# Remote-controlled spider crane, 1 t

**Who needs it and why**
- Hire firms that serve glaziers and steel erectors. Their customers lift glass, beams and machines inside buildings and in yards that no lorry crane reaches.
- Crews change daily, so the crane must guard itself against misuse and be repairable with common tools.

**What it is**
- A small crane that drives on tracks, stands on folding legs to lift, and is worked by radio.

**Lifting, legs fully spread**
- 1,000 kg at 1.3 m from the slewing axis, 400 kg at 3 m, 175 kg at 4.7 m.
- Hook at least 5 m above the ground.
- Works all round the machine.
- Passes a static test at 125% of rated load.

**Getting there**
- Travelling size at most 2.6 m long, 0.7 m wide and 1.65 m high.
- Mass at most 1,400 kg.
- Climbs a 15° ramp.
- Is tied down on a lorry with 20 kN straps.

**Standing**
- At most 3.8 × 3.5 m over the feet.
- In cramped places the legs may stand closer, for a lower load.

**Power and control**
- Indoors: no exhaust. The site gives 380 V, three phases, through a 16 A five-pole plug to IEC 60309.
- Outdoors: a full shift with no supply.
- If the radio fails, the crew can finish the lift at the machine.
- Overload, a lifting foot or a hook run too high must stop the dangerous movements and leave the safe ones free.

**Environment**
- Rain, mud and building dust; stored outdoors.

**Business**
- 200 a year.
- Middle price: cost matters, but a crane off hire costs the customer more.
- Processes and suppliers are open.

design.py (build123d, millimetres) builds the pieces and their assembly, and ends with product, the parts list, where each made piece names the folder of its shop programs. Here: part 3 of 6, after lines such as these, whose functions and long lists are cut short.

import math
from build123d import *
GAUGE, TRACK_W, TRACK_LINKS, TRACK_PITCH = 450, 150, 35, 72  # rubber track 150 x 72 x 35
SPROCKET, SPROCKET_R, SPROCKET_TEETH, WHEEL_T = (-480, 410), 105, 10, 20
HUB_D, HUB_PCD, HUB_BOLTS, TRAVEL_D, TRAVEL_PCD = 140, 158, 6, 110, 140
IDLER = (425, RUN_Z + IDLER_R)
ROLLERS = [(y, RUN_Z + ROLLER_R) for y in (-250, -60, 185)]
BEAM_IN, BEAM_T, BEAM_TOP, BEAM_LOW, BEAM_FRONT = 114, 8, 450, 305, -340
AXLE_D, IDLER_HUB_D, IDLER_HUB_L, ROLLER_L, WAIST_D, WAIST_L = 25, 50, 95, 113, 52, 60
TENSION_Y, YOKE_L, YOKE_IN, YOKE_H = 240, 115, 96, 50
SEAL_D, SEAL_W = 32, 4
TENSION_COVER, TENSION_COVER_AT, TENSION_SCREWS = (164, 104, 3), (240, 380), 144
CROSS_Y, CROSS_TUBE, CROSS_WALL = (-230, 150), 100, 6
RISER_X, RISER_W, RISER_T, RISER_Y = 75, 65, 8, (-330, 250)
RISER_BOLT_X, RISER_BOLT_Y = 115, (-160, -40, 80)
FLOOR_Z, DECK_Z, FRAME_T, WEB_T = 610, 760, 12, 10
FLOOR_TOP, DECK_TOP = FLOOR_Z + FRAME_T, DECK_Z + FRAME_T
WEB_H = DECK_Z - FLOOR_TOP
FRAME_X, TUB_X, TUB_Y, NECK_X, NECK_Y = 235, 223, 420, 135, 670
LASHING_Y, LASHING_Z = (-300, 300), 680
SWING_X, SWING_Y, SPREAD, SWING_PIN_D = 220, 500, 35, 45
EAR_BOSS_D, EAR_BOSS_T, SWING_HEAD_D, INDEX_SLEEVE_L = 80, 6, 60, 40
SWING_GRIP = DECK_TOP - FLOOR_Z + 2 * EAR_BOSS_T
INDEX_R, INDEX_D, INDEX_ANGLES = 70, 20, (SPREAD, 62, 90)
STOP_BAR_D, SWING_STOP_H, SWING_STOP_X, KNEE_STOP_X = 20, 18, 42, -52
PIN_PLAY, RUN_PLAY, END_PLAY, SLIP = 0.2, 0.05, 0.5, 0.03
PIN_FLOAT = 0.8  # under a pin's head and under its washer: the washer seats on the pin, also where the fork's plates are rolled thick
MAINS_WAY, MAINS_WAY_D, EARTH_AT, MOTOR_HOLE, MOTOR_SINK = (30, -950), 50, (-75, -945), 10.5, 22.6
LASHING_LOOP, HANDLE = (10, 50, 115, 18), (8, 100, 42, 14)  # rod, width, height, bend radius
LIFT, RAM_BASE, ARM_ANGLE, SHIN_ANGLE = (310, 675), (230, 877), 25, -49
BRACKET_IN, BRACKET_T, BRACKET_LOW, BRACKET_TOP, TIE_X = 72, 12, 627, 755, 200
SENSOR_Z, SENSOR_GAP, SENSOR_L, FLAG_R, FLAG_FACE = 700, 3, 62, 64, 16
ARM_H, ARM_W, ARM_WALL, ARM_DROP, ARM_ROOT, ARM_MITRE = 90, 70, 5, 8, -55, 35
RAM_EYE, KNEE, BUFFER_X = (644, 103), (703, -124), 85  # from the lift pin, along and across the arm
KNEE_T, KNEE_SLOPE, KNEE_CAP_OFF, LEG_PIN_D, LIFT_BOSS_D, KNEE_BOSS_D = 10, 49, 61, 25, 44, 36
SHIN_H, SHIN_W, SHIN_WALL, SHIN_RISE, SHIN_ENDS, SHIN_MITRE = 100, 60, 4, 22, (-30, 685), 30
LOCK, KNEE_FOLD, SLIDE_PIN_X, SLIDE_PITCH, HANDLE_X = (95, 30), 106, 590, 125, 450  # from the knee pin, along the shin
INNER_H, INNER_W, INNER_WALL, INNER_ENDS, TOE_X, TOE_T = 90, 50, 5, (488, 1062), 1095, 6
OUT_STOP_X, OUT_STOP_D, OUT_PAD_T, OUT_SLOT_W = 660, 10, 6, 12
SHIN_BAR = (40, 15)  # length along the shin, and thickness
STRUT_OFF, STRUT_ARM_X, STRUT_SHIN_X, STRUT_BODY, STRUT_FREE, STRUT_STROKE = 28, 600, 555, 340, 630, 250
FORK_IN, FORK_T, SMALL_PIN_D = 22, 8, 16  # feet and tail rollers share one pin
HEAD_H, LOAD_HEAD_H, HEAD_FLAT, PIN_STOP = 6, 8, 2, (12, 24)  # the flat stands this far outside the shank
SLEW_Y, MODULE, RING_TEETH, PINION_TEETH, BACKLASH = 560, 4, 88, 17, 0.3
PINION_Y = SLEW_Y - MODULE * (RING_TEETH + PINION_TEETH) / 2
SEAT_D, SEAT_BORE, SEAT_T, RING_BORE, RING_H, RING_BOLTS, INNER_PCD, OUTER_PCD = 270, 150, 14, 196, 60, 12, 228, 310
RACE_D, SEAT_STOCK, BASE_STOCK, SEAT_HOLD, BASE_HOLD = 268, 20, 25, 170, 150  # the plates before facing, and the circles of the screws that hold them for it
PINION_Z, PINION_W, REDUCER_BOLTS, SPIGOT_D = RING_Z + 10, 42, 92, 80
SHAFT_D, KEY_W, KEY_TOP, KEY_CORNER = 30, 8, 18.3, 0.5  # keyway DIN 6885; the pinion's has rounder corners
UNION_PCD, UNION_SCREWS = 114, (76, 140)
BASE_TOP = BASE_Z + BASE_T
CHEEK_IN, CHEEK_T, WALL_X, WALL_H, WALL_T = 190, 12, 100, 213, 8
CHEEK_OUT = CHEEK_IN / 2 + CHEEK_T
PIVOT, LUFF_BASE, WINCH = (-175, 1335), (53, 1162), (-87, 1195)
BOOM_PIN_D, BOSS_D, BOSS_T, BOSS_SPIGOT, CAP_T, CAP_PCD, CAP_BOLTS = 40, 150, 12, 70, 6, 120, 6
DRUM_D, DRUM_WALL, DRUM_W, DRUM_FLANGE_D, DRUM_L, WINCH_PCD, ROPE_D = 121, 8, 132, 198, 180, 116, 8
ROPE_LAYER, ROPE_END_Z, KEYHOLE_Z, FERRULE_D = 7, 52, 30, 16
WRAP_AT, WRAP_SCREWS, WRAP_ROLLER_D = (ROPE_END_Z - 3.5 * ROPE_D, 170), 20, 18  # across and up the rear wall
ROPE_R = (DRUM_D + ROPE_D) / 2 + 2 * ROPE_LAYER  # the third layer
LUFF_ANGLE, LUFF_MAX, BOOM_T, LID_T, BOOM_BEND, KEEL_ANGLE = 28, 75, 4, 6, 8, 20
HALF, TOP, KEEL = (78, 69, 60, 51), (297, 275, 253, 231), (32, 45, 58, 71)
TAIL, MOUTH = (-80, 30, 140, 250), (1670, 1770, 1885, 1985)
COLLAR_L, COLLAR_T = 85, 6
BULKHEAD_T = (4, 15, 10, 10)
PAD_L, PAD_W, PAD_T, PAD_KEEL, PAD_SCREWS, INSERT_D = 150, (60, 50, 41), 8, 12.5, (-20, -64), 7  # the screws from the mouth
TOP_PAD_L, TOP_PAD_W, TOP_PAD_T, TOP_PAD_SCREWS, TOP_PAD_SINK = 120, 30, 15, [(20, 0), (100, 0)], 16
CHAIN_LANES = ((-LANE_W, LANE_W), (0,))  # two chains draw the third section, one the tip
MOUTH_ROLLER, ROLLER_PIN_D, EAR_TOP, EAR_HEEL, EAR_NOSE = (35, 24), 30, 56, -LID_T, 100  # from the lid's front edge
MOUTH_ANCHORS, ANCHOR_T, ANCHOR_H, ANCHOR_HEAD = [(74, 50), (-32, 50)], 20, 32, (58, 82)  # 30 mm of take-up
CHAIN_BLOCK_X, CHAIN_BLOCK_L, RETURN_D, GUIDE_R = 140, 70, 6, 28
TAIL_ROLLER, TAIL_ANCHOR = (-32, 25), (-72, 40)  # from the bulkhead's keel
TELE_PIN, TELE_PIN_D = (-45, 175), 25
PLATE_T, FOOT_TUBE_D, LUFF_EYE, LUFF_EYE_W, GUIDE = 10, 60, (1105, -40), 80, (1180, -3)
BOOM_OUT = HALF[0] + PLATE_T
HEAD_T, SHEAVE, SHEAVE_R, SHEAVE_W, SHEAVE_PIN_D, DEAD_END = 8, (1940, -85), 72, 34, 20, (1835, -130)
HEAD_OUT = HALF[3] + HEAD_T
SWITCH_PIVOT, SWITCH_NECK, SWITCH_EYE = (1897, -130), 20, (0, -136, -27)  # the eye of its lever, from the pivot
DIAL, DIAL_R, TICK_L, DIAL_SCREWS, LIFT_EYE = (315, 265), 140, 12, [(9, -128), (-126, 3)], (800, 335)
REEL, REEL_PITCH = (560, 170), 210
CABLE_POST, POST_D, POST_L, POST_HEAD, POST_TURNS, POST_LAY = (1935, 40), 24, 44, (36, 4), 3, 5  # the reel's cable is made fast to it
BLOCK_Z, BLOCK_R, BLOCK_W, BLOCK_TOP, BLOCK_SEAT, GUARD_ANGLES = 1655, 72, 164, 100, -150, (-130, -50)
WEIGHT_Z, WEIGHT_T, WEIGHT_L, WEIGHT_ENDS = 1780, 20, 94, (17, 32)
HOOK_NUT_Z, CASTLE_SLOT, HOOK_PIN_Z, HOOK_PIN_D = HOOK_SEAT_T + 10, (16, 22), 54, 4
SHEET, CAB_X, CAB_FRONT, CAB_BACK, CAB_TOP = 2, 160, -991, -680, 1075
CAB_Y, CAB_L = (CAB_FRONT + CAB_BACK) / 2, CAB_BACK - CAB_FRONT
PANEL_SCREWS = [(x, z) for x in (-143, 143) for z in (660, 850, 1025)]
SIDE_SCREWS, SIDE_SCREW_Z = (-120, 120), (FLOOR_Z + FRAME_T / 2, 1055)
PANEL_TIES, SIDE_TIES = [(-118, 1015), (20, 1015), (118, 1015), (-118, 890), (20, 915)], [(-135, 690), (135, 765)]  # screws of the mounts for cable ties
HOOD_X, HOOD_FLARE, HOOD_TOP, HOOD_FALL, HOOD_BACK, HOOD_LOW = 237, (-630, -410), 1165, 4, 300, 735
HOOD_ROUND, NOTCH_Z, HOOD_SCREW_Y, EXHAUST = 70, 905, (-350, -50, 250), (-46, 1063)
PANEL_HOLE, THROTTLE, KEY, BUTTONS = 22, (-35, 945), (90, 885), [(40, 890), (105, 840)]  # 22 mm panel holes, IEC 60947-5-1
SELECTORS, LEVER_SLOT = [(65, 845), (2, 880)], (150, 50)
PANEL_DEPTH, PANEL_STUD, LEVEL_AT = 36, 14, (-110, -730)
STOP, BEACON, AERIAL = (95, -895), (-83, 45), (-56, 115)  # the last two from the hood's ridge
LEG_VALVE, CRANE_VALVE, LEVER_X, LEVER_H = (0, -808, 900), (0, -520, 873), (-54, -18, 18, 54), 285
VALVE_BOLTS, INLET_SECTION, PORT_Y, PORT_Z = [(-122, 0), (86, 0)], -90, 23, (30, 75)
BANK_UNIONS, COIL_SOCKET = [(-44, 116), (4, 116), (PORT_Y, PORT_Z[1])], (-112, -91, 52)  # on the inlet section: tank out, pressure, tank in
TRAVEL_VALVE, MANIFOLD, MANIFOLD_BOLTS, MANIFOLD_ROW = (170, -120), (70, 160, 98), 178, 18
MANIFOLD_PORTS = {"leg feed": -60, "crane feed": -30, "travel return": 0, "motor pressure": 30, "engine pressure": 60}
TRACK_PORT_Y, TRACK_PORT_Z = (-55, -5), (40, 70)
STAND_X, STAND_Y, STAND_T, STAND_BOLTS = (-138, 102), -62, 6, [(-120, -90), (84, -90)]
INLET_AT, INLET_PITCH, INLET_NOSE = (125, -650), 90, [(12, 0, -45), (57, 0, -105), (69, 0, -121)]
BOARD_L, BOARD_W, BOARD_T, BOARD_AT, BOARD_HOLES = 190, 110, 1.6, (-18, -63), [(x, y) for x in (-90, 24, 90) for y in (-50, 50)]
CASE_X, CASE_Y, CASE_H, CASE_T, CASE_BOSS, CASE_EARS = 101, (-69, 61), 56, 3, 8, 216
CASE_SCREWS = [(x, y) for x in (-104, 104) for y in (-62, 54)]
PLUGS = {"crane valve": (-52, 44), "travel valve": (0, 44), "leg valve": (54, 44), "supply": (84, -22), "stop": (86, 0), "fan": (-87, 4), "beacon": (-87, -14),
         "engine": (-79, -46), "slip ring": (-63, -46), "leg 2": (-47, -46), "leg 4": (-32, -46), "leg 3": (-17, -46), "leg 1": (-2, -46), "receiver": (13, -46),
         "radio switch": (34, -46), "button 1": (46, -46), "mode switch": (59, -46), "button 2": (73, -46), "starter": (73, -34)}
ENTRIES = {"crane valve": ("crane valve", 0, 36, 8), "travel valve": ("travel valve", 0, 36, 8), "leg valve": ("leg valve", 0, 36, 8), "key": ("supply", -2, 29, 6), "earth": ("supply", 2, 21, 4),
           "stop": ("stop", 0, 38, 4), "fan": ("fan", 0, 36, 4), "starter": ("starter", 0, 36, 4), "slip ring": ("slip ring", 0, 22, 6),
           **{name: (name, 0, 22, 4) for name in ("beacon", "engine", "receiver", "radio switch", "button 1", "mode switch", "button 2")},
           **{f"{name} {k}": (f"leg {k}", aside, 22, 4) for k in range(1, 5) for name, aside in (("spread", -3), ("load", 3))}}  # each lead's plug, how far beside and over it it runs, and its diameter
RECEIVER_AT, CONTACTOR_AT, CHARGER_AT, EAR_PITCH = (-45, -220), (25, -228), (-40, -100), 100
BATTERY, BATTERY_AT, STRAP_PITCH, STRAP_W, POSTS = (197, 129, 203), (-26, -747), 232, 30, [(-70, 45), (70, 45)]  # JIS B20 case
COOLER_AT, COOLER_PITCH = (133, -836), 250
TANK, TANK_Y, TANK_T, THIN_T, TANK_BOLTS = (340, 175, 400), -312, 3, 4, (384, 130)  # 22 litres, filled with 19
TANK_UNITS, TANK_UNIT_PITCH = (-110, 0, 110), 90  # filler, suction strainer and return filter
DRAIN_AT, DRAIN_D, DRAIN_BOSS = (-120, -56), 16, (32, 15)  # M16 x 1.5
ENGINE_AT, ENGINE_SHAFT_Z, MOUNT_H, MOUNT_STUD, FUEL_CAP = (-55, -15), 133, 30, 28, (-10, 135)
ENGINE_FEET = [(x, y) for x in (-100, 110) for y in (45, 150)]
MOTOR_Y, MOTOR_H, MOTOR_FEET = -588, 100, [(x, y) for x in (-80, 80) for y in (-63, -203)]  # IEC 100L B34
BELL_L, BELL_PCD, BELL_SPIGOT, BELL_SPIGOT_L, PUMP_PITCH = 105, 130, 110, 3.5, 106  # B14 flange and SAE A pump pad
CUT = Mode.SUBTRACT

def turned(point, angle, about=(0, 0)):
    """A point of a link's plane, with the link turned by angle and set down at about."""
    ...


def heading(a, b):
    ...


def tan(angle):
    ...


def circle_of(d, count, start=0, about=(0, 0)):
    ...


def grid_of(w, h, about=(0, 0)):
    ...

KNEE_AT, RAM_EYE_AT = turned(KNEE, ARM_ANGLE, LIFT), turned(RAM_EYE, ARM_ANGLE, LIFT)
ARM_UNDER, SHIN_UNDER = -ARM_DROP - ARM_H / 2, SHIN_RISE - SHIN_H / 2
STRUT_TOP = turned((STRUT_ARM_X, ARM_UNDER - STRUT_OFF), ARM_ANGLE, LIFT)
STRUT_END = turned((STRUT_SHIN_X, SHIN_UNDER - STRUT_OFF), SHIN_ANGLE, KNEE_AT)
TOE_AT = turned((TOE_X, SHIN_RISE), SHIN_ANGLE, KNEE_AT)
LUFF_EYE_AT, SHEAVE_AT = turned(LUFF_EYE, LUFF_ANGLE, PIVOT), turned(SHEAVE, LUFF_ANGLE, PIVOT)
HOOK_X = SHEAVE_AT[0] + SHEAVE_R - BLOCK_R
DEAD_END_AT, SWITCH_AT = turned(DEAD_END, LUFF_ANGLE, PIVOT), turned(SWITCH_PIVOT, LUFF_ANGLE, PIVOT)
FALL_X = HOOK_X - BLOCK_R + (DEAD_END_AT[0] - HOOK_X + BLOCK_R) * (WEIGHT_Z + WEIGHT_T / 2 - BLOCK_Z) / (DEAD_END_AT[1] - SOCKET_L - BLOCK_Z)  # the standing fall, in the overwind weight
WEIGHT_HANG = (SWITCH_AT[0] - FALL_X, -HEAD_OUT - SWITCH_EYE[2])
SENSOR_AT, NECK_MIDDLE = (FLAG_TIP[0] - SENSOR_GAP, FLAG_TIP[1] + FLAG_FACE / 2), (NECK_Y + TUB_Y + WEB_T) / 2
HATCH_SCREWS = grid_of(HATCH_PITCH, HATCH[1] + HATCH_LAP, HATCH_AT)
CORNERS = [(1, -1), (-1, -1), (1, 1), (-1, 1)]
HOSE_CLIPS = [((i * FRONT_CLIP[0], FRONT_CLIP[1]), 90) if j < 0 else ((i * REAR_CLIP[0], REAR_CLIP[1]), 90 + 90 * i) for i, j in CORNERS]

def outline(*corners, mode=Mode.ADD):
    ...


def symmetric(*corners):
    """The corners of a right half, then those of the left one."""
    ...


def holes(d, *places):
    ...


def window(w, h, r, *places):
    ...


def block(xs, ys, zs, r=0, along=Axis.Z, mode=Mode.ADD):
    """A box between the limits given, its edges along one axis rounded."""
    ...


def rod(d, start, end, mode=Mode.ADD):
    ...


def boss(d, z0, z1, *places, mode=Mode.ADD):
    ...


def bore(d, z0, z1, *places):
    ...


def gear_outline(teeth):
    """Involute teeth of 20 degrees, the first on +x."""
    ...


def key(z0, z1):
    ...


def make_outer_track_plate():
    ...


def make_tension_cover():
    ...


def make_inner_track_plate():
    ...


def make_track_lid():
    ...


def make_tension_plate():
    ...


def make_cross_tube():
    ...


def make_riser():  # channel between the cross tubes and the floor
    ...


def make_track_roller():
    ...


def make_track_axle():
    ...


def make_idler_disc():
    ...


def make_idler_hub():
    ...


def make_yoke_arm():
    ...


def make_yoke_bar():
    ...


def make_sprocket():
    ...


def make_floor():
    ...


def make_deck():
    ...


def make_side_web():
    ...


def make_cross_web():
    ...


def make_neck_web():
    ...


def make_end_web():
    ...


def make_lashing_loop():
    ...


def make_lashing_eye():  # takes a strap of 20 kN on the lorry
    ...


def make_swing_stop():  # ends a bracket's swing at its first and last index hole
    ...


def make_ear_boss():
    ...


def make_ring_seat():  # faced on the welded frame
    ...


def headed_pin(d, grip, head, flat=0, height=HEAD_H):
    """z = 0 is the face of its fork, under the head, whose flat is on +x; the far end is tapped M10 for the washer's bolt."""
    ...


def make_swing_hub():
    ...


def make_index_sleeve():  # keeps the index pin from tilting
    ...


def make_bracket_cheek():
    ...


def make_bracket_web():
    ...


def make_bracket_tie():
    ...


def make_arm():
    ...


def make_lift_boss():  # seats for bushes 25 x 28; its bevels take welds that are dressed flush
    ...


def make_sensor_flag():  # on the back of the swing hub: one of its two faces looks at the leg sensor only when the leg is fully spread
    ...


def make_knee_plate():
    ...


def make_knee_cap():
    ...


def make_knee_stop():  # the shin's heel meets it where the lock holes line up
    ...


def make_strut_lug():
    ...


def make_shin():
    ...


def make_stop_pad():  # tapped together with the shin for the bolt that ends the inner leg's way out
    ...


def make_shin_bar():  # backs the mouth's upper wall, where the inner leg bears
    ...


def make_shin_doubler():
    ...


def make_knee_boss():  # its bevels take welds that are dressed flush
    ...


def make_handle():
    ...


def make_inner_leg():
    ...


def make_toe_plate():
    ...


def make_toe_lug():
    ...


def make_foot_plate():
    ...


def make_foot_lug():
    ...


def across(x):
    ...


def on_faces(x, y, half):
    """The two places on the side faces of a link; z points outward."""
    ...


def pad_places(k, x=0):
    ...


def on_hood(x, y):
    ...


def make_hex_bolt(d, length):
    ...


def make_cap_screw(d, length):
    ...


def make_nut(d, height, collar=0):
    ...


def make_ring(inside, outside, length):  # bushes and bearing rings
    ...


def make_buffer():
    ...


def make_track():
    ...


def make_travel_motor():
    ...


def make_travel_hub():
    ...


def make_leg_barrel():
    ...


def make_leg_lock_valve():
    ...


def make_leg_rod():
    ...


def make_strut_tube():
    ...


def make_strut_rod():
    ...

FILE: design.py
def make_slew_gear_ring():
    with BuildPart() as ring:
        with BuildSketch(Plane.XY.offset(10)):
            gear_outline(RING_TEETH)
        extrude(amount=40)
        boss(336, 50, RING_H)
        bore(RACE_D + 0.1, 0, RING_H)
        bore(12, RING_H - 26, RING_H, *circle_of(OUTER_PCD, RING_BOLTS))
    return ring.part


def make_slew_reducer():  # z = 0 is the flange's face
    with BuildPart() as case:
        with BuildSketch(Plane.XZ):  # planetary stages, spring brake, orbital motor
            outline((0, -290), (42, -290, -4), (42, -185), (50, -185), (50, -125), (54, -125), (54, 0), (SPIGOT_D / 2, 0), (SPIGOT_D / 2, FRAME_T, -1), (0, FRAME_T))
        revolve(axis=Axis.Z)
        block((-58, 58), (-58, 58), (-16, 0), 10)
        block((-30, 30), (-52, 0), (-230, -190))  # ports
        bore(40.1, -60, FRAME_T)
        bore(10, -16, 0, *grid_of(REDUCER_BOLTS, REDUCER_BOLTS))
    return case.part


def make_slew_shaft():  # z = 0 is the pinion's shoulder
    end = PINION_W - 1
    with BuildPart() as shaft:
        boss(40, DECK_Z - 59.9 - PINION_Z, 0)
        boss(SHAFT_D - SLIP, 0, end)
        key(3, end - 3)
        bore(10, end - 22, end)
    return shaft.part


def make_winch_reducer():  # z = 0 is the flange's face
    with BuildPart() as case:
        with BuildSketch(Plane.XZ):
            outline((0, -CHEEK_T), (SPIGOT_D / 2, -CHEEK_T, -1), (SPIGOT_D / 2, 0), (68, 0), (68, BOSS_T), (48, BOSS_T), (48, 105, -3), (42, 105), (42, 185, -4), (0, 185))
        revolve(axis=Axis.Z)
        block((-30, 30), (-52, 0), (115, 155))  # ports
        bore(40.1, -CHEEK_T, 50)
        bore(11, 0, BOSS_T, *circle_of(WINCH_PCD, 4, 45))
    return case.part


def make_winch_shaft():  # z = 0 is the drum's middle
    end = DRUM_L / 2
    with BuildPart() as shaft:
        boss(40, end, CHEEK_OUT + 49.9)
        boss(SHAFT_D - PIN_PLAY / 2, -end, end)
        boss(25, -end - 17, -end)
        key(2 - end, end - 2)
    return shaft.part


def make_wound_rope():  # 17.5 m: two full layers, and the third as far as the middle
    r, top, side, seat = DRUM_D / 2, ROPE_R + ROPE_D / 2, DRUM_W / 2 - END_PLAY, DRUM_D / 2 - DRUM_WALL - 0.8
    with BuildPart() as rope:
        with BuildSketch(Plane.XZ):
            outline((r, -side), (top, -side, 3), (top, -ROPE_D / 2, 3), (top - ROPE_D, -ROPE_D / 2), (top - ROPE_D, side, 3), (r, side))
        revolve(axis=Axis.Z)
        rod(ROPE_D, (0, -seat, ROPE_END_Z), (0, -r - ROPE_D, ROPE_END_Z))
        rod(FERRULE_D, (0, 20 - seat, ROPE_END_Z), (0, -seat, ROPE_END_Z))
    return rope.part


def make_union_stator():
    with BuildPart() as stator:
        boss(132, 0, FRAME_T)
        boss(96, 0, 200)
        bore(60.1, 40, 200)
        bore(9, 0, FRAME_T, *circle_of(UNION_PCD, 4, 45))
    return stator.part


def make_union_rotor():  # z = 0 is its shoulder
    low = FLOOR_TOP - BASE_TOP
    with BuildPart() as rotor:
        boss(60, low + 40.1, 90)
        boss(92, low + 200.1, 0)
        bore(6, -14, 0, *circle_of(UNION_SCREWS[0], 2))
    return rotor.part


def make_hook():  # z = 0 is the underside of its seat
    stations = [(0, -18, -90, 26), (4, -52, -72, 25), (23, -88, -58, 28), (38, -130, -90, 31), (27, -161, -135, 33), (0, -173, -180, 32), (-27, -161, -225, 27), (-39, -133, -262, 20), (-42, -106, -266, 10)]
    with BuildPart() as hook:
        for x, z, way, d in stations:
            along = turned((1, 0), way)
            with BuildSketch(Plane((x, 0, z), x_dir=(0, 1, 0), z_dir=(along[0], 0, along[1]))):
                Ellipse(0.4 * d, 0.5 * d)
        loft()
        boss(36, -22, -1)
        boss(20, -1, 62)
        rod(HOOK_PIN_D, (0, -10, HOOK_PIN_Z), (0, 10, HOOK_PIN_Z), CUT)
        with BuildSketch(Plane.XZ):  # latch
            outline((-2, -46), (0, -50), (-39, -116), (-42, -114))
        extrude(amount=2.5, both=True)
    return hook.part


# ======== Bought: power unit
def make_engine():  # feet on z = 0, flange on y = 0
    z = ENGINE_SHAFT_Z
    lean = Plane((0, 85, z), x_dir=(0, 1, 0), z_dir=(1, 0, tan(25)))
    with BuildPart() as engine:
        block((-68, 92), (8, 165), (15, 235), 22, Axis.Y)  # crankcase
        block((-117, 127), (28, 167), (0, 15), 8)
        rod(160, (0, 0, z), (0, 20, z))
        rod(BELL_SPIGOT, (0, 0, z), (0, -BELL_SPIGOT_L, z))
        with Locations(lean.location):
            Cylinder(50, 200, align=(Align.CENTER, Align.CENTER, Align.MIN))
            with Locations(*[(0, 0, 125 + 10 * k) for k in range(8)]):
                Box(124, 120, 3)  # fins
            with Locations((0, 0, 225)):
                Box(108, 96, 56)  # head
        rod(34, (185, 60, 240), (185, 60, 345))
        block((125, 255), (-65, 125), (340, 445), 20, Axis.Y)  # silencer
        tail = (EXHAUST[0] - ENGINE_AT[1], EXHAUST[1] - FLOOR_TOP - MOUNT_H)
        rod(28, (250, *tail), (284, *tail))
        rod(24, (240, *tail), (284, *tail), CUT)
        block((-45, 60), (40, 150), (230, 290))  # fuel tank's bracket
        rod(25.1, (0, -BELL_SPIGOT_L, z), (0, 60, z), CUT)
        bore(11, 0, 15, *ENGINE_FEET)
        for x, up in circle_of(BELL_PCD, 4, 45, (0, z)):
            rod(8, (x, 0, up), (x, 18, up), CUT)
    return engine.part


def make_engine_covers():
    z = ENGINE_SHAFT_Z
    with BuildPart() as covers:
        with BuildSketch(Plane.XZ.offset(-165)):  # fan housing
            with Locations((0, z)):
                Circle(116)
                Rectangle(200, 150, rotation=25, align=(Align.MIN, Align.CENTER))
        extrude(amount=-80)
        rod(180, (0, 245, z), (0, 280, z))  # recoil starter
        block((-135, 115), (15, 255), (290, 405), 30, Axis.Y)  # fuel tank
        boss(60, 405, 422, FUEL_CAP)
        block((105, 245), (150, 275), (270, 410), 18)  # air cleaner
        rod(64, (-102, 70, z + 45), (-102, 170, z + 45))  # starter motor
    return covers.part


def make_tail_pipe():  # carries the exhaust out through the hood; its band clamp is drawn as a ring
    with BuildPart() as tail:
        boss(31, 0, 55)
        boss(37, 4, 18)
        bore(28, 0, 55)
    return tail.part


def make_drive_shaft(d, inside):  # z = 0 is the flange of engine or motor
    with BuildPart() as shaft:
        boss(d, 0.1 - inside, 60)
        block((0, d / 2 + 3), (-4, 4), (8, 56))
    return shaft.part


def make_motor():  # z = 0 is the flange; the feet face +y
    with BuildPart() as motor:
        with BuildSketch(Plane.XZ):
            outline((0, -234), (86, -234), (86, -14, -14), (55, -14), (55, -13), (80, -13), (80, 0), (BELL_SPIGOT / 2, 0), (BELL_SPIGOT / 2, BELL_SPIGOT_L, -0.5), (0, BELL_SPIGOT_L))
        revolve(axis=Axis.Z)
        with BuildSketch(Plane.XY.offset(-234)):  # fins
            with PolarLocations(90, 21, 170, 200, endpoint=True):
                Rectangle(14, 3.5)
        extrude(amount=200)
        for side in (-1, 1):
            block(sorted((side * 50, side * 96)), (MOTOR_H - 13, MOTOR_H), (-221, -45))
            block(sorted((side * 50, side * 64)), (50, MOTOR_H), (-221, -45))
        block((80, 146), (-52, 52), (-185, -81), 8, Axis.X)  # terminal box
        bore(28.1, -200, BELL_SPIGOT_L)
        bore(8, -13, 0, *circle_of(BELL_PCD, 4, 45))
        for x, z in MOTOR_FEET:
            rod(12, (x, MOTOR_H - 13, z), (x, MOTOR_H, z), CUT)
    return motor.part


def make_motor_cowl():
    with BuildPart() as cowl:
        with BuildSketch(Plane.XZ):
            outline((0, -312), (98, -312, 22), (98, -234), (96, -234), (96, -310, 20), (0, -310))
        revolve(axis=Axis.Z)
        with BuildSketch(Plane.XY.offset(-312)):  # grille
            with Locations(*[(x, y) for x in range(-60, 61, 15) for y in range(-60, 61, 15) if math.hypot(x, y) < 66]):
                Rectangle(9, 9)
        extrude(amount=2, mode=CUT)
    return cowl.part


def pump_pad():  # SAE A, two bolts
    outline((80, 0, 16), (0, 60, 48), (-80, 0, 16), (0, -60, 48))


def make_bell_housing():
    with BuildPart() as bell:
        with BuildSketch(Plane.XZ):
            outline((0, 0), (80, 0), (80, 10), (54, 10), (44, BELL_L - 14), (0, BELL_L - 14))
        revolve(axis=Axis.Z)
        with BuildSketch(Plane.XY.offset(BELL_L)):
            pump_pad()
        extrude(amount=-14)
        bore(82.6, 0, BELL_L)
        bore(BELL_SPIGOT + SLIP, 0, BELL_SPIGOT_L + END_PLAY)
        bore(9, 0, 10, *circle_of(BELL_PCD, 4, 45))
        bore(10, BELL_L - 14, BELL_L, *circle_of(PUMP_PITCH, 2))
    return bell.part


def make_coupling(d):
    with BuildPart() as coupling:
        boss(56, 25, 98)
        for size, half, ends in ((d, 4, (25, 60.2)), (19, 3, (67.8, 98))):
            bore(size, *ends)
            block((0, size / 2 + 3.3), (-half, half), ends, mode=CUT)
    return coupling.part


def make_pump():
    with BuildPart() as pump:
        boss(82.5, BELL_L - 5, BELL_L)
        with BuildSketch(Plane.XY.offset(BELL_L)):
            pump_pad()
        extrude(amount=12)
        block((-42, 42), (-58, 42), (BELL_L + 12, BELL_L + 90), 22)
        bore(19.1, BELL_L - 5, BELL_L + 60)
        bore(11, BELL_L, BELL_L + 12, *circle_of(PUMP_PITCH, 2))
    return pump.part


def make_pump_shaft():
    with BuildPart() as shaft:
        boss(19, 68, BELL_L + 59.9)
        block((0, 12), (-3, 3), (71, 96))
    return shaft.part


def make_tank_unit(head, depth):  # filler, strainer and filter share a flange
    with BuildPart() as unit:
        block((-38, 38), (-55, 55), (0, 6), 34)
        boss(72, 6, head)
        fillet(unit.edges().sort_by(Axis.Z)[-1], 8)
        boss(60, -depth, 0)
        bore(6.6, 0, 6, *circle_of(TANK_UNIT_PITCH, 2, 90))
    return unit.part


def make_oil_cooler():
    with BuildPart() as cooler:
        block((-20, 20), (-136, 136), (0, 4))
        block((-18, 20), (-108, 108), (4, 345), 6, Axis.Y)
        with Locations(*[(20, 0, z) for z in range(110, 330, 14)]):
            Box(12, 190, 8, mode=CUT)
        rod(190, (-27, 0, 215), (-18, 0, 215))  # fan
        bore(6.6, 0, 4, *circle_of(COOLER_PITCH, 2, 90))
    return cooler.part

def make_valve_bank():  # an inlet section with the unloading valve, and four lever sections, each with two coils
    with BuildPart() as bank:
        block((-134, 98), (-20, 15), (0, 10))
        block((-112, 76), (-50, 10), (0, 100))
        for x in (INLET_SECTION, *LEVER_X):
            block((x - 17, x + 17), (-55, 15), (0, 110), 3)
        rod(30, (INLET_SECTION, -55, PORT_Z[1]), (INLET_SECTION, -105, PORT_Z[1]))
        for y, z in BANK_UNIONS:  # G3/8
            rod(21, (INLET_SECTION, min(y, 15), min(z, 110)), (INLET_SECTION, y, z))
        for x in LEVER_X:
            block((x - 13, x + 13), (-30, 12), (110, 140), 6, Axis.X)
            for z in PORT_Z:
                rod(30, (x, -55, z), (x, -105, z))
                rod(19, (x, 15, z), (x, PORT_Y, z))  # G1/4 unions
        block((-112, 66), (-104, -78), (40, 65), 4, Axis.X)  # the loom of coils and spool switches, with its socket at the end
        boss(8, 140, LEVER_H + 20, *[(x, 0) for x in LEVER_X])
        bore(9, 0, 10, *VALVE_BOLTS)
    return bank.part


def make_travel_valve():  # relief, change-over, flow divider and the two track spools in one block
    x, y, z = MANIFOLD[0] / 2, MANIFOLD[1] / 2, MANIFOLD[2]
    with BuildPart() as valve:
        block((-x, x), (-y - 17, y + 17), (0, 6), 5)
        block((-x, x), (-y, y), (0, z))
        boss(21, z, z + 6, *[(-MANIFOLD_ROW, at) for at in MANIFOLD_PORTS.values()])  # G3/8 unions
        boss(24, z, z + 50, *[(MANIFOLD_ROW, 26 * (k - 2.5)) for k in range(6)])  # coils
        block((MANIFOLD_ROW - 8, MANIFOLD_ROW + 8), (-y, y), (z + 50, z + 66), 4, Axis.Y)  # their loom, with its socket at the end
        for at in TRACK_PORT_Y:
            for up in TRACK_PORT_Z:
                rod(19, (-x, at, up), (-x - 8, at, up))  # G1/4 unions
        bore(6.6, 0, 6, *circle_of(MANIFOLD_BOLTS, 2, 90))
    return valve.part


def make_lever_seal():  # shuts the slot in the cabinet's lid
    with BuildPart() as seal:
        with BuildSketch():
            RectangleRounded(LEVER_SLOT[0] + 24, LEVER_SLOT[1] + 24, 12)
            window(0.6, LEVER_SLOT[1], 0.2, *[(x, 0) for x in LEVER_X])
            holes(7.7, *[(x, 0) for x in LEVER_X])  # they grip the 8 mm levers
        extrude(amount=SHEET)
    return seal.part


def make_level():
    with BuildPart() as level:
        boss(30, 0, 8)
        chamfer(level.edges().sort_by(Axis.Z)[-1], 1)
    return level.part


def make_lever_knob():
    with BuildPart() as knob:
        with BuildSketch(Plane.XZ):
            outline((4, 0), (7.5, 0), (12, 47, 6), (0, 47), (0, 21), (4, 21))
        revolve(axis=Axis.Z)
    return knob.part


# ======== Bought: electrics
def make_battery():
    x, y, z = BATTERY[0] / 2, BATTERY[1] / 2, BATTERY[2]
    with BuildPart() as battery:
        block((-x, x), (-y, y), (0, z), 6)
        fillet(battery.edges().group_by(Axis.Z)[-1], 3)
        boss(16, z, z + 20, *POSTS)
    return battery.part


def make_post_clamp(height):  # the taller one holds the main fuse
    with BuildPart() as clamp:
        block((-14, 14), (-18, 18), (0, height), 5)
        bore(16, 0, 20)
    return clamp.part


def make_eared_box(width, depth):  # receiver, contactor and charger
    with BuildPart() as unit:
        block((-width / 2, width / 2), (-42, 42), (0, depth), 5)
        block((-12, 12), (-57, 57), (0, 3), 4)
        bore(5.5, 0, 3, *circle_of(EAR_PITCH, 2, 90))
    return unit.part


def case_outline():
    outline(*symmetric((CASE_X, CASE_Y[0], 3), (CASE_X, CASE_Y[1], 3)))
    with Locations(*CASE_SCREWS):
        Circle(5.5)


def make_controller_case():
    with BuildPart() as case:
        with BuildSketch():
            case_outline()
        extrude(amount=CASE_H)
        block((-CASE_EARS / 2 - 7, CASE_EARS / 2 + 7), (-12, 12), (0, CASE_T), 4)
        block((CASE_T - CASE_X, CASE_X - CASE_T), (CASE_Y[0] + CASE_T, CASE_Y[1] - CASE_T), (CASE_T, CASE_H), 2, mode=CUT)
        boss(7, CASE_T, CASE_BOSS, *BOARD_HOLES)
        bore(3, 2, CASE_BOSS, *BOARD_HOLES)
        bore(4, CASE_H - 12, CASE_H, *CASE_SCREWS)
        bore(5.5, 0, CASE_T, *circle_of(CASE_EARS, 2))
        for plug, aside, over, d in ENTRIES.values():  # the split entry strip in its underside seals and grips each lead; it is drawn as one with the wall
            x, z = PLUGS[plug][0] + aside, CASE_BOSS + BOARD_T + over
            rod(d + END_PLAY, (x, CASE_Y[0], z), (x, CASE_Y[0] + CASE_T, z), CUT)
    return case.part


def make_case_lid():
    with BuildPart() as lid:
        with BuildSketch():
            case_outline()
            holes(4.5, *CASE_SCREWS)
        extrude(amount=CASE_T)
    return lid.part


def panel_unit(*head):
    """A unit for a 22 mm panel hole: z = 0 is the panel's face."""
    with BuildPart() as unit:
        with BuildSketch(Plane.XZ):
            outline((0, -PANEL_DEPTH), (9.5, -PANEL_DEPTH), (9.5, -PANEL_STUD), (PANEL_HOLE / 2, -PANEL_STUD), (PANEL_HOLE / 2, 0), *head)
        revolve(axis=Axis.Z)
    return unit.part


def make_stop_button():
    return panel_unit((15, 0), (15, 10), (10, 10), (10, 20), (20, 20), (20, 33, 8), (0, 33))


def make_push_button():
    return panel_unit((14.5, 0), (14.5, 9, -1), (11, 9), (11, 13, 2), (0, 13))


def make_key_switch():
    body = panel_unit((15, 0), (15, 11, -2), (0, 11))
    with BuildPart() as switch:
        add(body)
        block((-1.5, 1.5), (-10, 10), (8, 38), 5, Axis.X)
    return switch.part


def make_selector():
    body = panel_unit((14.5, 0), (14.5, 9, -1), (0, 9))
    with BuildPart() as switch:
        add(body)
        block((-3, 3), (-12, 12), (6, 22), 3, Axis.X)
    return switch.part


def make_throttle():
    body = panel_unit((13, 0), (13, 4), (0, 4))
    with BuildPart() as throttle:
        add(body)
        block((-14, 14), (-56, 56), (0, 5), 6)
        block((-8, 8), (-26, 26), (3, 26), 10, Axis.X)
        rod(7, (0, 0, 20), (0, 14, 52))
        rod(18, (0, 12, 48), (0, 21, 68))
    return throttle.part


def make_beacon():
    return panel_unit((36, 0), (36, 16, -2), (31, 16), (29, 68, 16), (0, 68))


def make_aerial():  # the puck radiates outside, with the hood as its ground plane; only the stud for the coaxial lead goes through
    with BuildPart() as aerial:
        with BuildSketch(Plane.XZ):
            outline((0, -PANEL_STUD), (PANEL_HOLE / 2, -PANEL_STUD, -1), (PANEL_HOLE / 2, 0), (15, 0), (15, 6), (5, 6), (5, 40), (34, 40), (34, 54, 9), (0, 54))
        revolve(axis=Axis.Z)
    return aerial.part


def make_inlet():  # z = 0 is its base, under the floor
    with BuildPart() as inlet:
        block((-25, 33), (-54, 54), (-5, 0), 6)
        block((-25, 42), (-36, 36), (-72, -5), 10, Axis.Y)
        rod(58, *INLET_NOSE[:2])
        bore(6.6, -5, 0, *circle_of(INLET_PITCH, 2, 90))
    return inlet.part


def make_inlet_cap():
    with BuildPart() as cap:
        rod(66, *INLET_NOSE[1:])
        chamfer(cap.edges().filter_by(GeomType.CIRCLE), 2)
    return cap.part


def make_leg_sensor():  # z = 0 is its face
    with BuildPart() as sensor:
        boss(12, 12 - SENSOR_L, 0)
        boss(10, -SENSOR_L, 0)
    return sensor.part


def make_load_pin():  # its amplifier lies in the head
    return headed_pin(LEG_PIN_D - RUN_PLAY, BRACKET_IN + 2 * BRACKET_T, 38, LEG_PIN_D / 2 + HEAD_FLAT, LOAD_HEAD_H)


def make_wrap_switch():  # z = 0 is the column's rear wall; the rope holds its roller pressed back, until three turns are left
    out = 30
    reach = ROPE_R - ROPE_D / 2 + WRAP_ROLLER_D / 2 + PIN_PLAY / 2
    up = WINCH[1] - BASE_TOP - WRAP_AT[1] - math.sqrt(reach ** 2 - (WALL_X + WALL_T + out + WINCH[0]) ** 2)
    with BuildPart() as switch:
        block((-16, 16), (-35, 38), (0, 30), 3, Axis.Y)
        rod(6, (0, 35, 15), (0, up, out))
        rod(WRAP_ROLLER_D, (-ROPE_D / 2, up, out), (ROPE_D / 2, up, out))
        bore(5.5, 0, 30, *circle_of(WRAP_SCREWS, 2))
    return switch.part


def make_overwind_switch():  # hangs plumb from its pivot; z = 0 is the head's cheek, and the lever stops short of the ropes
    back, low = SWITCH_NECK - 6, SWITCH_EYE[1]
    with BuildPart() as switch:
        boss(16, PIN_PLAY, SWITCH_NECK - PIN_PLAY)
        block((-12, 12), (-60, 12), (back, back + 4), 10)
        block((-25, 25), (-110, -46), (back, back + 36), 5, Axis.Y)
        block((-15, 15), (low - 5, -108), (back, back + 22), 4, Axis.Y)
        rod(5, (0, low, back), (0, low, SWITCH_EYE[2] - 3))  # lever
        bore(8.1, 0, SWITCH_NECK)
    return switch.part


def make_cable_reel():
    with BuildPart() as reel:
        block((-REEL_PITCH / 2 - 12, REEL_PITCH / 2 + 12), (-18, 18), (0, 5), 6)
        boss(180, 5, 62)
        fillet(reel.edges().sort_by(Axis.Z)[-1], 12)
        bore(9, 0, 5, *circle_of(REEL_PITCH, 2))
    return reel.part


# ======== The crane as it stands on its legs
if __name__ == "__main__":
    FLIP, UPRIGHT, SIDEWAYS = Rot(180, 0, 0), Rot(-90, 0, 0), Plane.YZ.location

    def facing(point, way):
        return Plane(point, z_dir=way).location

    def laid(point, angle=0):
        return Pos(*point) * Rot(0, 0, angle)

    def pair(gap, thickness):
        """Two like plates, gap apart."""
        return [Pos(0, 0, gap / 2), Pos(0, 0, -gap / 2 - thickness)]

    def each(frames, *places):
        return [frame * place for frame in frames for place in places]

    def spots(points, z):
        return [Pos(*p, z) for p in points]

    def at(places, piece):
        return [place * piece for place in places]

    def bushes(length):
        """Two places that look into the ends of a bore."""
        return [p * FLIP for p in on_faces(0, 0, length / 2)]

    def far_end(heads, length):
        return each(heads, Pos(0, 0, -length) * FLIP)

    TRACKS = [Pos(side * GAUGE / 2, 0) * SIDEWAYS for side in (1, -1)]
    OUTBOARD = [TRACKS[0] * Pos(*SPROCKET), TRACKS[1] * Pos(*SPROCKET) * FLIP]
    TRACK_PLATES = pair(BEAM_IN, BEAM_T)
    IDLERS, ROLLER_PLACES = each(TRACKS, Pos(*IDLER)), each(TRACKS, *spots(ROLLERS, 0))
    TENSIONERS = [frame * Pos(0, IDLER[1]) * across(0).location for frame in TRACKS]
    TENSION_COVERS = [frame * on_faces(*TENSION_COVER_AT, BEAM_IN / 2 + BEAM_T)[k] for k, frame in enumerate(TRACKS)]

    LEGS = [Pos(i * SWING_X, j * SWING_Y) * Rot(0, 0, heading((0, 0), (i, j * tan(SPREAD)))) * Rot(90, 0, 0) for i, j in CORNERS]
    OUTSIDE = [Location() if i * j > 0 else FLIP for i, j in CORNERS]  # turns z to the side that is outermost when stowed
    ARMS, SHINS, FEET = each(LEGS, laid(LIFT, ARM_ANGLE)), each(LEGS, laid(KNEE_AT, SHIN_ANGLE)), each(LEGS, Pos(*TOE_AT))
    TUBES = each(SHINS, Pos(0, SHIN_RISE))
    OUT_STOPS = each(TUBES, Pos(OUT_STOP_X, -SHIN_H / 2) * Rot(90, 0, 0))
    RAMS, RAM_RODS = (each(LEGS, laid(p, heading(RAM_BASE, RAM_EYE_AT))) for p in (RAM_BASE, RAM_EYE_AT))
    STRUTS, STRUT_RODS = (each(LEGS, laid(p, heading(STRUT_TOP, STRUT_END))) for p in (STRUT_TOP, STRUT_END))
    HUBS = each(LEGS, Pos(0, FLOOR_TOP + WEB_H / 2) * UPRIGHT)
    STOP_OFF = BRACKET_IN / 2 + BRACKET_T + STOP_BAR_D / 2 + PIN_PLAY / 2
    SWING_STOPS = [Pos(i * x, j * y, FLOOR_TOP) for i, j in CORNERS for x, y in (turned((SWING_STOP_X, side * STOP_OFF), angle, (SWING_X, SWING_Y)) for side, angle in ((-1, SPREAD), (1, 90)))]
    SENSORS = [facing((i * SENSOR_AT[0], j * SENSOR_AT[1], SENSOR_Z), (i, 0, 0)) for i, j in CORNERS]

    def from_side(frames, places, grip, turn=Location()):
        return [frame * place * side * turn * Pos(0, 0, grip / 2) for frame, side in zip(frames, OUTSIDE) for place in places]

    TURRET = Pos(0, SLEW_Y) * Rot(0, 0, -90)
    COLUMN = TURRET * Rot(90, 0, 0)
    PINION = Pos(0, PINION_Y, PINION_Z) * Rot(0, 0, -90)
    BOOM, DRUM = COLUMN * laid(PIVOT, LUFF_ANGLE), COLUMN * Pos(*WINCH)
    LUFF, LUFF_ROD = (COLUMN * laid(p, heading(LUFF_BASE, LUFF_EYE_AT)) for p in (LUFF_BASE, LUFF_EYE_AT))
    BOSSES = each([COLUMN], *on_faces(*PIVOT, CHEEK_OUT), *on_faces(*LUFF_BASE, CHEEK_OUT))
    WINCH_FACES = each([DRUM], *on_faces(0, 0, CHEEK_OUT))
    WRAP_SWITCH = COLUMN * Pos(-WALL_X - WALL_T, BASE_TOP + WRAP_AT[1], WRAP_AT[0]) * Rot(0, -90, 0)
    TELE = BOOM * Pos(TAIL[1] - BULKHEAD_T[1], TELE_PIN[1])
    MOUTH_EARS = [BOOM * Pos(MOUTH[k] - (0 if k else EAR_NOSE), TOP[k]) for k in range(3)]
    TAIL_EARS = [BOOM * Pos(TAIL[k] - BULKHEAD_T[k], KEEL[k]) for k in (1, 2, 3)]
    CHAIN_ROLLERS = each(MOUTH_EARS[1:], Pos(*MOUTH_ROLLER)) + each(TAIL_EARS[:2], Pos(*TAIL_ROLLER))
    ANCHOR_BARS, TAIL_ANCHORS = [ears * Pos(*p) * across(0).location for ears, p in zip(MOUTH_EARS, MOUTH_ANCHORS)], each(TAIL_EARS[1:], Pos(*TAIL_ANCHOR))
    CHAINS = [(k, lane) for k, lanes in enumerate(CHAIN_LANES) for lane in lanes]
    CHAIN_ANCHORS = [ANCHOR_BARS[k] * Pos(-lane, 0) for k, lane in CHAINS]
    MOUTH_ROLLERS = [CHAIN_ROLLERS[k] * Pos(0, 0, lane) for k, lane in CHAINS]
    CHAIN_BLOCKS = [BOOM * Pos(TAIL[k + 2] + CHAIN_BLOCK_X, TOP[k + 2], lane) * UPRIGHT * Rot(0, 0, -90) for k, lane in CHAINS]
    TOP_PADS = [BOOM * Pos(TAIL[k], TOP[k], i * (HALF[k] - TOP_PAD_W / 2)) * UPRIGHT for k in (1, 2, 3) for i in (1, -1)]
    WEAR_PADS = [[BOOM * p * Pos(0, 0, -BOOM_T - PAD_T) for p in pad_places(k)] for k in range(3)]
    SOCKET = BOOM * laid(DEAD_END, -LUFF_ANGLE)
    BLOCK = COLUMN * Pos(HOOK_X, BLOCK_Z)
    HOOK = BLOCK * Pos(0, BLOCK_SEAT) * UPRIGHT
    SHEAVES = [BOOM * Pos(*SHEAVE), BLOCK]
    SWITCH, POST = COLUMN * Pos(*SWITCH_AT, HEAD_OUT), BOOM * Pos(*CABLE_POST, HEAD_OUT)
    WEIGHT = COLUMN * Pos(FALL_X, WEIGHT_Z) * UPRIGHT * Rot(0, 0, heading((0, 0), WEIGHT_HANG))
    DIAL_FACE, REEL_FACE = BOOM * Pos(*DIAL, -HALF[0] - SHEET), BOOM * Pos(*REEL, HALF[0] + FRAME_T)

    FORK_GRIP, BRACKET_GRIP, KNEE_GRIP = FORK_IN + 2 * FORK_T, BRACKET_IN + 2 * BRACKET_T, ARM_W + 2 * KNEE_T
    SWING_PINS, INDEX_PINS = each(LEGS, Pos(0, DECK_TOP + EAR_BOSS_T) * UPRIGHT), each(LEGS, Pos(INDEX_R, DECK_TOP) * UPRIGHT * Rot(0, 0, 180))
    INDEX_GRIP = DECK_TOP - BRACKET_TOP + BRACKET_T + INDEX_SLEEVE_L
    BRACKET_PINS, LOAD_PINS = (from_side(LEGS, [place], BRACKET_GRIP, FLIP) for place in (laid(LIFT, 180), laid(RAM_BASE, -90)))
    KNEE_PINS = from_side(LEGS, (laid(KNEE_AT, 180), laid(RAM_EYE_AT, heading(RAM_EYE_AT, KNEE_AT))), KNEE_GRIP, FLIP)
    LUFF_PINS, CROSS_PINS = ([BOOM * Pos(*p, -BOOM_OUT) * FLIP for p in points] for points in ([LUFF_EYE], [TELE_PIN, GUIDE]))
    SHEAVE_PINS, ROLLER_PINS = (each(frames, Pos(0, 0, -HEAD_OUT) * FLIP) for frames in ([*SHEAVES, SOCKET], CHAIN_ROLLERS[:2]))
    FORK_PINS = each(FEET + CHAIN_ROLLERS[2:] + TAIL_ANCHORS, Pos(0, 0, FORK_GRIP / 2))
    PINS = {"Swing pin": (SWING_PINS, SWING_GRIP), "Bracket pin": (BRACKET_PINS, BRACKET_GRIP), "Load pin": (LOAD_PINS, BRACKET_GRIP), "Knee pin": (KNEE_PINS, KNEE_GRIP),
            "Luff pin": (LUFF_PINS, 2 * BOOM_OUT), "Boom cross pin": (CROSS_PINS, 2 * BOOM_OUT), "Sheave pin": (SHEAVE_PINS, 2 * HEAD_OUT), "Roller pin": (ROLLER_PINS, 2 * HEAD_OUT)}
    WASHERS = [p for heads, grip in PINS.values() for p in far_end(heads, grip + PIN_FLOAT)] + [PINION * Pos(0, 0, PINION_W)]

    ENGINE = Pos(*ENGINE_AT, FLOOR_TOP + MOUNT_H)
    PUMPS = [ENGINE * Pos(0, 0, ENGINE_SHAFT_Z) * Rot(90, 0, 0), Plane((0, MOTOR_Y, FLOOR_Z - MOTOR_H), x_dir=(-1, 0, 0), z_dir=(0, 1, 0)).location]
    TANK_BASE = Pos(0, TANK_Y, FLOOR_TOP + THIN_T)
    TANK_PORTS = [TANK_BASE * Pos(x, 0, TANK[2] + COLLAR_T) for x in TANK_UNITS]
    DRAIN = TANK_BASE * Pos(*DRAIN_AT, -THIN_T) * FLIP
    VALVES = [Pos(*LEG_VALVE), Pos(*CRANE_VALVE)]
    ELECTRICS = VALVES[0] * Pos(0, STAND_Y) * Rot(90, 0, 0)
    CASE, MANIFOLD_BASE = ELECTRICS * Pos(*BOARD_AT), Pos(*TRAVEL_VALVE, FLOOR_TOP)
    BOARD, BOXES = CASE * Pos(0, 0, CASE_BOSS), each([ELECTRICS], laid((*RECEIVER_AT, -STAND_T), 90) * FLIP, laid(CONTACTOR_AT, 90), Pos(*CHARGER_AT, -STAND_T) * FLIP)
    CLIPS, EARTH = [laid((*spot, DECK_TOP), angle) for spot, angle in HOSE_CLIPS], Pos(*EARTH_AT, FLOOR_TOP)
    CLAMPS = each([Pos(*BATTERY_AT, FLOOR_TOP)], *spots(POSTS, BATTERY[2]))
    PANEL = Pos(0, CAB_FRONT) * Rot(90, 0, 0)
    CONTROLS = [*each([PANEL], *spots([THROTTLE, KEY, *BUTTONS], SHEET)), Pos(*STOP, CAB_TOP), on_hood(*BEACON), on_hood(*AERIAL), *each([PANEL], *spots(SELECTORS, SHEET))]
    COVER_SCREWS = [*[facing((i * CAB_X, CAB_Y + y, z), (i, 0, 0)) for z in SIDE_SCREW_Z for i in (1, -1) for y in SIDE_SCREWS],
                    *each([PANEL], *spots(PANEL_SCREWS, SHEET)),
                    *[facing((i * HOOD_X, y, DECK_Z + FRAME_T / 2), (i, 0, 0)) for i in (1, -1) for y in HOOD_SCREW_Y]]
    TIE_SCREWS = each([PANEL], *spots(PANEL_TIES, SHEET)) + [facing((i * CAB_X, CAB_Y + i * y, z), (i, 0, 0)) for i in (1, -1) for y, z in SIDE_TIES]
    THUMB_SCREWS = [facing((-HOOD_X - SHEET, y, z), (-1, 0, 0)) for y, z in HATCH_SCREWS]
    WEB_Z, LOOP_Z = FLOOR_TOP + WEB_H / 2, FLOOR_Z - LASHING_LOOP[0] / 2
    ENDWAYS = Pos(0, 0, WEB_Z) * Rot(90, 0, 0)

    assembly = Compound(children=[
        Pos(0, 0, FLOOR_Z) * make_floor(),  # Floor-1
        Pos(0, 0, DECK_Z) * make_deck(),  # Deck-1
        *at(each([Pos(0, 0, WEB_Z) * SIDEWAYS], *pair(2 * TUB_X, WEB_T)), make_side_web()),  # Side web
        *at(each([ENDWAYS], *pair(2 * TUB_Y, WEB_T)), make_cross_web()),  # Cross web
        *at(each([laid((0, j * NECK_MIDDLE, WEB_Z), 90 - 90 * j) * SIDEWAYS for j in (-1, 1)], *pair(2 * NECK_X, WEB_T)), make_neck_web()),  # Neck web
        *at(each([ENDWAYS], *pair(2 * NECK_Y, WEB_T)), make_end_web()),  # End web
        Pos(0, SLEW_Y, DECK_TOP) * make_ring_seat(),  # Ring seat-1
        *at([Pos(i * SWING_X, j * SWING_Y, z) for z in (DECK_TOP, FLOOR_Z - EAR_BOSS_T) for i, j in CORNERS], make_ear_boss()),  # Ear boss
        *at([laid((-125, -955, LOOP_Z), 180), laid((122, -740, LOOP_Z), -90)], make_lashing_loop()),  # Lashing loop
        *at([laid((i * (TUB_X + WEB_T), y, LASHING_Z), 90 - 90 * i) * Rot(90, 0, 0) * Pos(0, 0, -FRAME_T / 2) for i in (1, -1) for y in LASHING_Y], make_lashing_eye()),  # Lashing eye

        *at([Pos(0, y, BEAM_TOP - CROSS_TUBE / 2) for y in CROSS_Y], make_cross_tube()),  # Cross tube
        *at([laid((i * RISER_X, sum(RISER_Y) / 2, (BEAM_TOP + FLOOR_Z) / 2), 90 - 90 * i) for i in (1, -1)], make_riser()),  # Riser
        *at([TRACKS[0] * TRACK_PLATES[1], TRACKS[1] * TRACK_PLATES[0]], make_inner_track_plate()),  # Inner track plate
        *at([TRACKS[0] * TRACK_PLATES[0], TRACKS[1] * TRACK_PLATES[1]], make_outer_track_plate()),  # Outer track plate
        *at([Pos(i * GAUGE / 2, BEAM_FRONT, BEAM_TOP - BEAM_T) for i in (1, -1)], make_track_lid()),  # Track lid
        *at(each(TENSIONERS, Pos(0, 0, TENSION_Y)), make_tension_plate()),  # Tension plate
        *at(each(TENSIONERS, Pos(0, 0, IDLER[0] - YOKE_L - 15 - 80) * FLIP), make_hex_bolt(16, 80)),  # Tension bolt
        *at(each(TENSIONERS, Pos(0, 0, TENSION_Y + WHEEL_T)), make_nut(16, 14.8)),  # Tension nut
        *at(TENSION_COVERS, make_tension_cover()),  # Tension cover
        *at(each(TENSION_COVERS, *spots(circle_of(TENSION_SCREWS, 2), TENSION_COVER[2])), make_hex_bolt(6, 10)),  # Tension cover bolt
        *at(each(TENSIONERS, Pos(0, 0, IDLER[0] - YOKE_L - 15)), make_yoke_bar()),  # Yoke bar
        *at(each(IDLERS, *pair(YOKE_IN, BEAM_T)), make_yoke_arm()),  # Yoke arm
        *at(IDLERS, make_idler_hub()),  # Idler hub
        *at(each(IDLERS, Pos(0, 0, -WHEEL_T / 2)), make_idler_disc()),  # Idler disc
        *at(ROLLER_PLACES, make_track_roller()),  # Track roller
        *at(each(ROLLER_PLACES, *bushes(ROLLER_L - 2 * SEAL_W - 3)) + each(IDLERS, *bushes(IDLER_HUB_L - 2 * SEAL_W - 3)), make_ring(25, 28, 25)),  # Wheel bush
        *at(each(ROLLER_PLACES, *bushes(ROLLER_L - 2 * END_PLAY)) + each(IDLERS, *bushes(IDLER_HUB_L - 2 * END_PLAY)), make_ring(AXLE_D - RUN_PLAY, SEAL_D, SEAL_W)),  # Wheel seal
        *at(ROLLER_PLACES + IDLERS, make_track_axle()),  # Track axle
        *at(each(ROLLER_PLACES + IDLERS, *on_faces(0, 0, BEAM_IN / 2 + BEAM_T)), make_hex_bolt(12, 25)),  # Axle bolt
        *at(OUTBOARD, make_travel_motor()),  # Travel motor
        *at(OUTBOARD, make_travel_hub()),  # Travel hub
        *at(each(each(OUTBOARD, FLIP), *spots(circle_of(TRAVEL_PCD, HUB_BOLTS), BEAM_IN / 2 + BEAM_T)), make_hex_bolt(10, 20)),  # Travel motor bolt
        *at(each(OUTBOARD, Pos(0, 0, -WHEEL_T / 2)), make_sprocket()),  # Sprocket
        *at(each(OUTBOARD, *spots(circle_of(HUB_PCD, HUB_BOLTS), WHEEL_T / 2)), make_cap_screw(8, 30)),  # Sprocket screw
        *at(TRACKS, make_track()),  # Track
        *at([Pos(i * RISER_BOLT_X, y, FLOOR_TOP) for i in (1, -1) for y in RISER_BOLT_Y], make_hex_bolt(16, 45)),  # Frame bolt
        *at([Pos(i * RISER_BOLT_X, y, FLOOR_Z - RISER_T) * FLIP for i in (1, -1) for y in RISER_BOLT_Y], make_nut(16, 14.8, 4.8)),  # Frame nut

        *at(SWING_STOPS, make_swing_stop()),  # Swing stop
        *at(HUBS, make_swing_hub()),  # Swing hub
        *at(each(HUBS, *bushes(WEB_H - 2)), make_ring(45, 50, 30)),  # Swing bush
        *at(each(LEGS, *pair(BRACKET_IN, BRACKET_T)), make_bracket_cheek()),  # Bracket cheek
        *at(each(LEGS, Pos(0, BRACKET_LOW) * UPRIGHT, Pos(0, BRACKET_TOP - BRACKET_T) * UPRIGHT), make_bracket_web()),  # Bracket web
        *at(each(LEGS, across(TIE_X).location), make_bracket_tie()),  # Bracket tie
        *at(each(INDEX_PINS, Pos(0, 0, INDEX_SLEEVE_L / 2 - INDEX_GRIP)), make_index_sleeve()),  # Index sleeve
        *at(SENSORS, make_leg_sensor()),  # Leg sensor
        *at(each(SENSORS, Pos(0, 0, NECK_X + WEB_T - SENSOR_AT[0])), make_nut(12, 6)),  # Sensor nut
        *at(each(LEGS, Pos(0, SENSOR_Z - FRAME_T / 2) * UPRIGHT), make_sensor_flag()),  # Sensor flag
        *at(each(ARMS, Pos(0, -ARM_DROP)), make_arm()),  # Arm
        *at(ARMS, make_lift_boss()),  # Lift boss
        *at(each(ARMS, *bushes(BRACKET_IN - 2)), make_ring(25, 28, 20)),  # Lift bush
        *at(each(each(LEGS, Pos(*KNEE_AT)), *pair(ARM_W, KNEE_T)), make_knee_plate()),  # Knee plate
        *at(each(LEGS, laid(KNEE_AT, KNEE_SLOPE + 90) * Pos(30, -KNEE_CAP_OFF) * Rot(90, 0, 0)), make_knee_cap()),  # Knee cap
        *at(each(TUBES, Pos(KNEE_STOP_X, -(SHIN_H + STOP_BAR_D + PIN_PLAY) / 2, -ARM_W / 2)), make_knee_stop()),  # Knee stop

        *at(each(ARMS, Pos(STRUT_ARM_X, ARM_UNDER, 6)) + each(SHINS, Pos(STRUT_SHIN_X, SHIN_UNDER, 6 + FORK_T) * Rot(0, 180, 0)), make_strut_lug()),  # Strut lug
        *at(each(ARMS, Pos(BUFFER_X, ARM_UNDER) * Rot(90, 0, 0)), make_buffer()),  # Buffer
        *at(TUBES, make_shin()),  # Shin
        *at(each(TUBES, *pair(SHIN_W, SHIN_WALL)), make_shin_doubler()),  # Shin doubler
        *at(each(SHINS, Pos(0, 0), Pos(*LOCK)), make_knee_boss()),  # Knee boss
        *at(each(TUBES, Pos(HANDLE_X, SHIN_H / 2)), make_handle()),  # Handle
        *at(each(TUBES, Pos(SHIN_ENDS[1] - SHIN_BAR[0] / 2, SHIN_H / 2) * UPRIGHT), make_shin_bar()),  # Shin bar
        *at(OUT_STOPS, make_stop_pad()),  # Stop pad
        *at(each(OUT_STOPS, Pos(0, 0, OUT_PAD_T)), make_hex_bolt(OUT_STOP_D, 16)),  # Stop bolt
        *at(TUBES, make_inner_leg()),  # Inner leg
        *at(each(TUBES, Pos(INNER_ENDS[1], 0) * SIDEWAYS), make_toe_plate()),  # Toe plate
        *at(each(TUBES, Pos(TOE_X, 0, -WHEEL_T / 2)), make_toe_lug()),  # Toe lug
        *at(each(FEET, Pos(0, -TOE_AT[1]) * UPRIGHT), make_foot_plate()),  # Foot plate
        *at(each(FEET, *pair(FORK_IN, FORK_T)), make_foot_lug()),  # Foot lug
        *at(RAMS, make_leg_barrel()),  # Leg barrel
        *at(RAMS, make_leg_lock_valve()),  # Leg lock valve
        *at(RAM_RODS, make_leg_rod()),  # Leg rod
        *at(STRUTS, make_strut_tube()),  # Strut tube
        *at(STRUT_RODS, make_strut_rod()),  # Strut rod
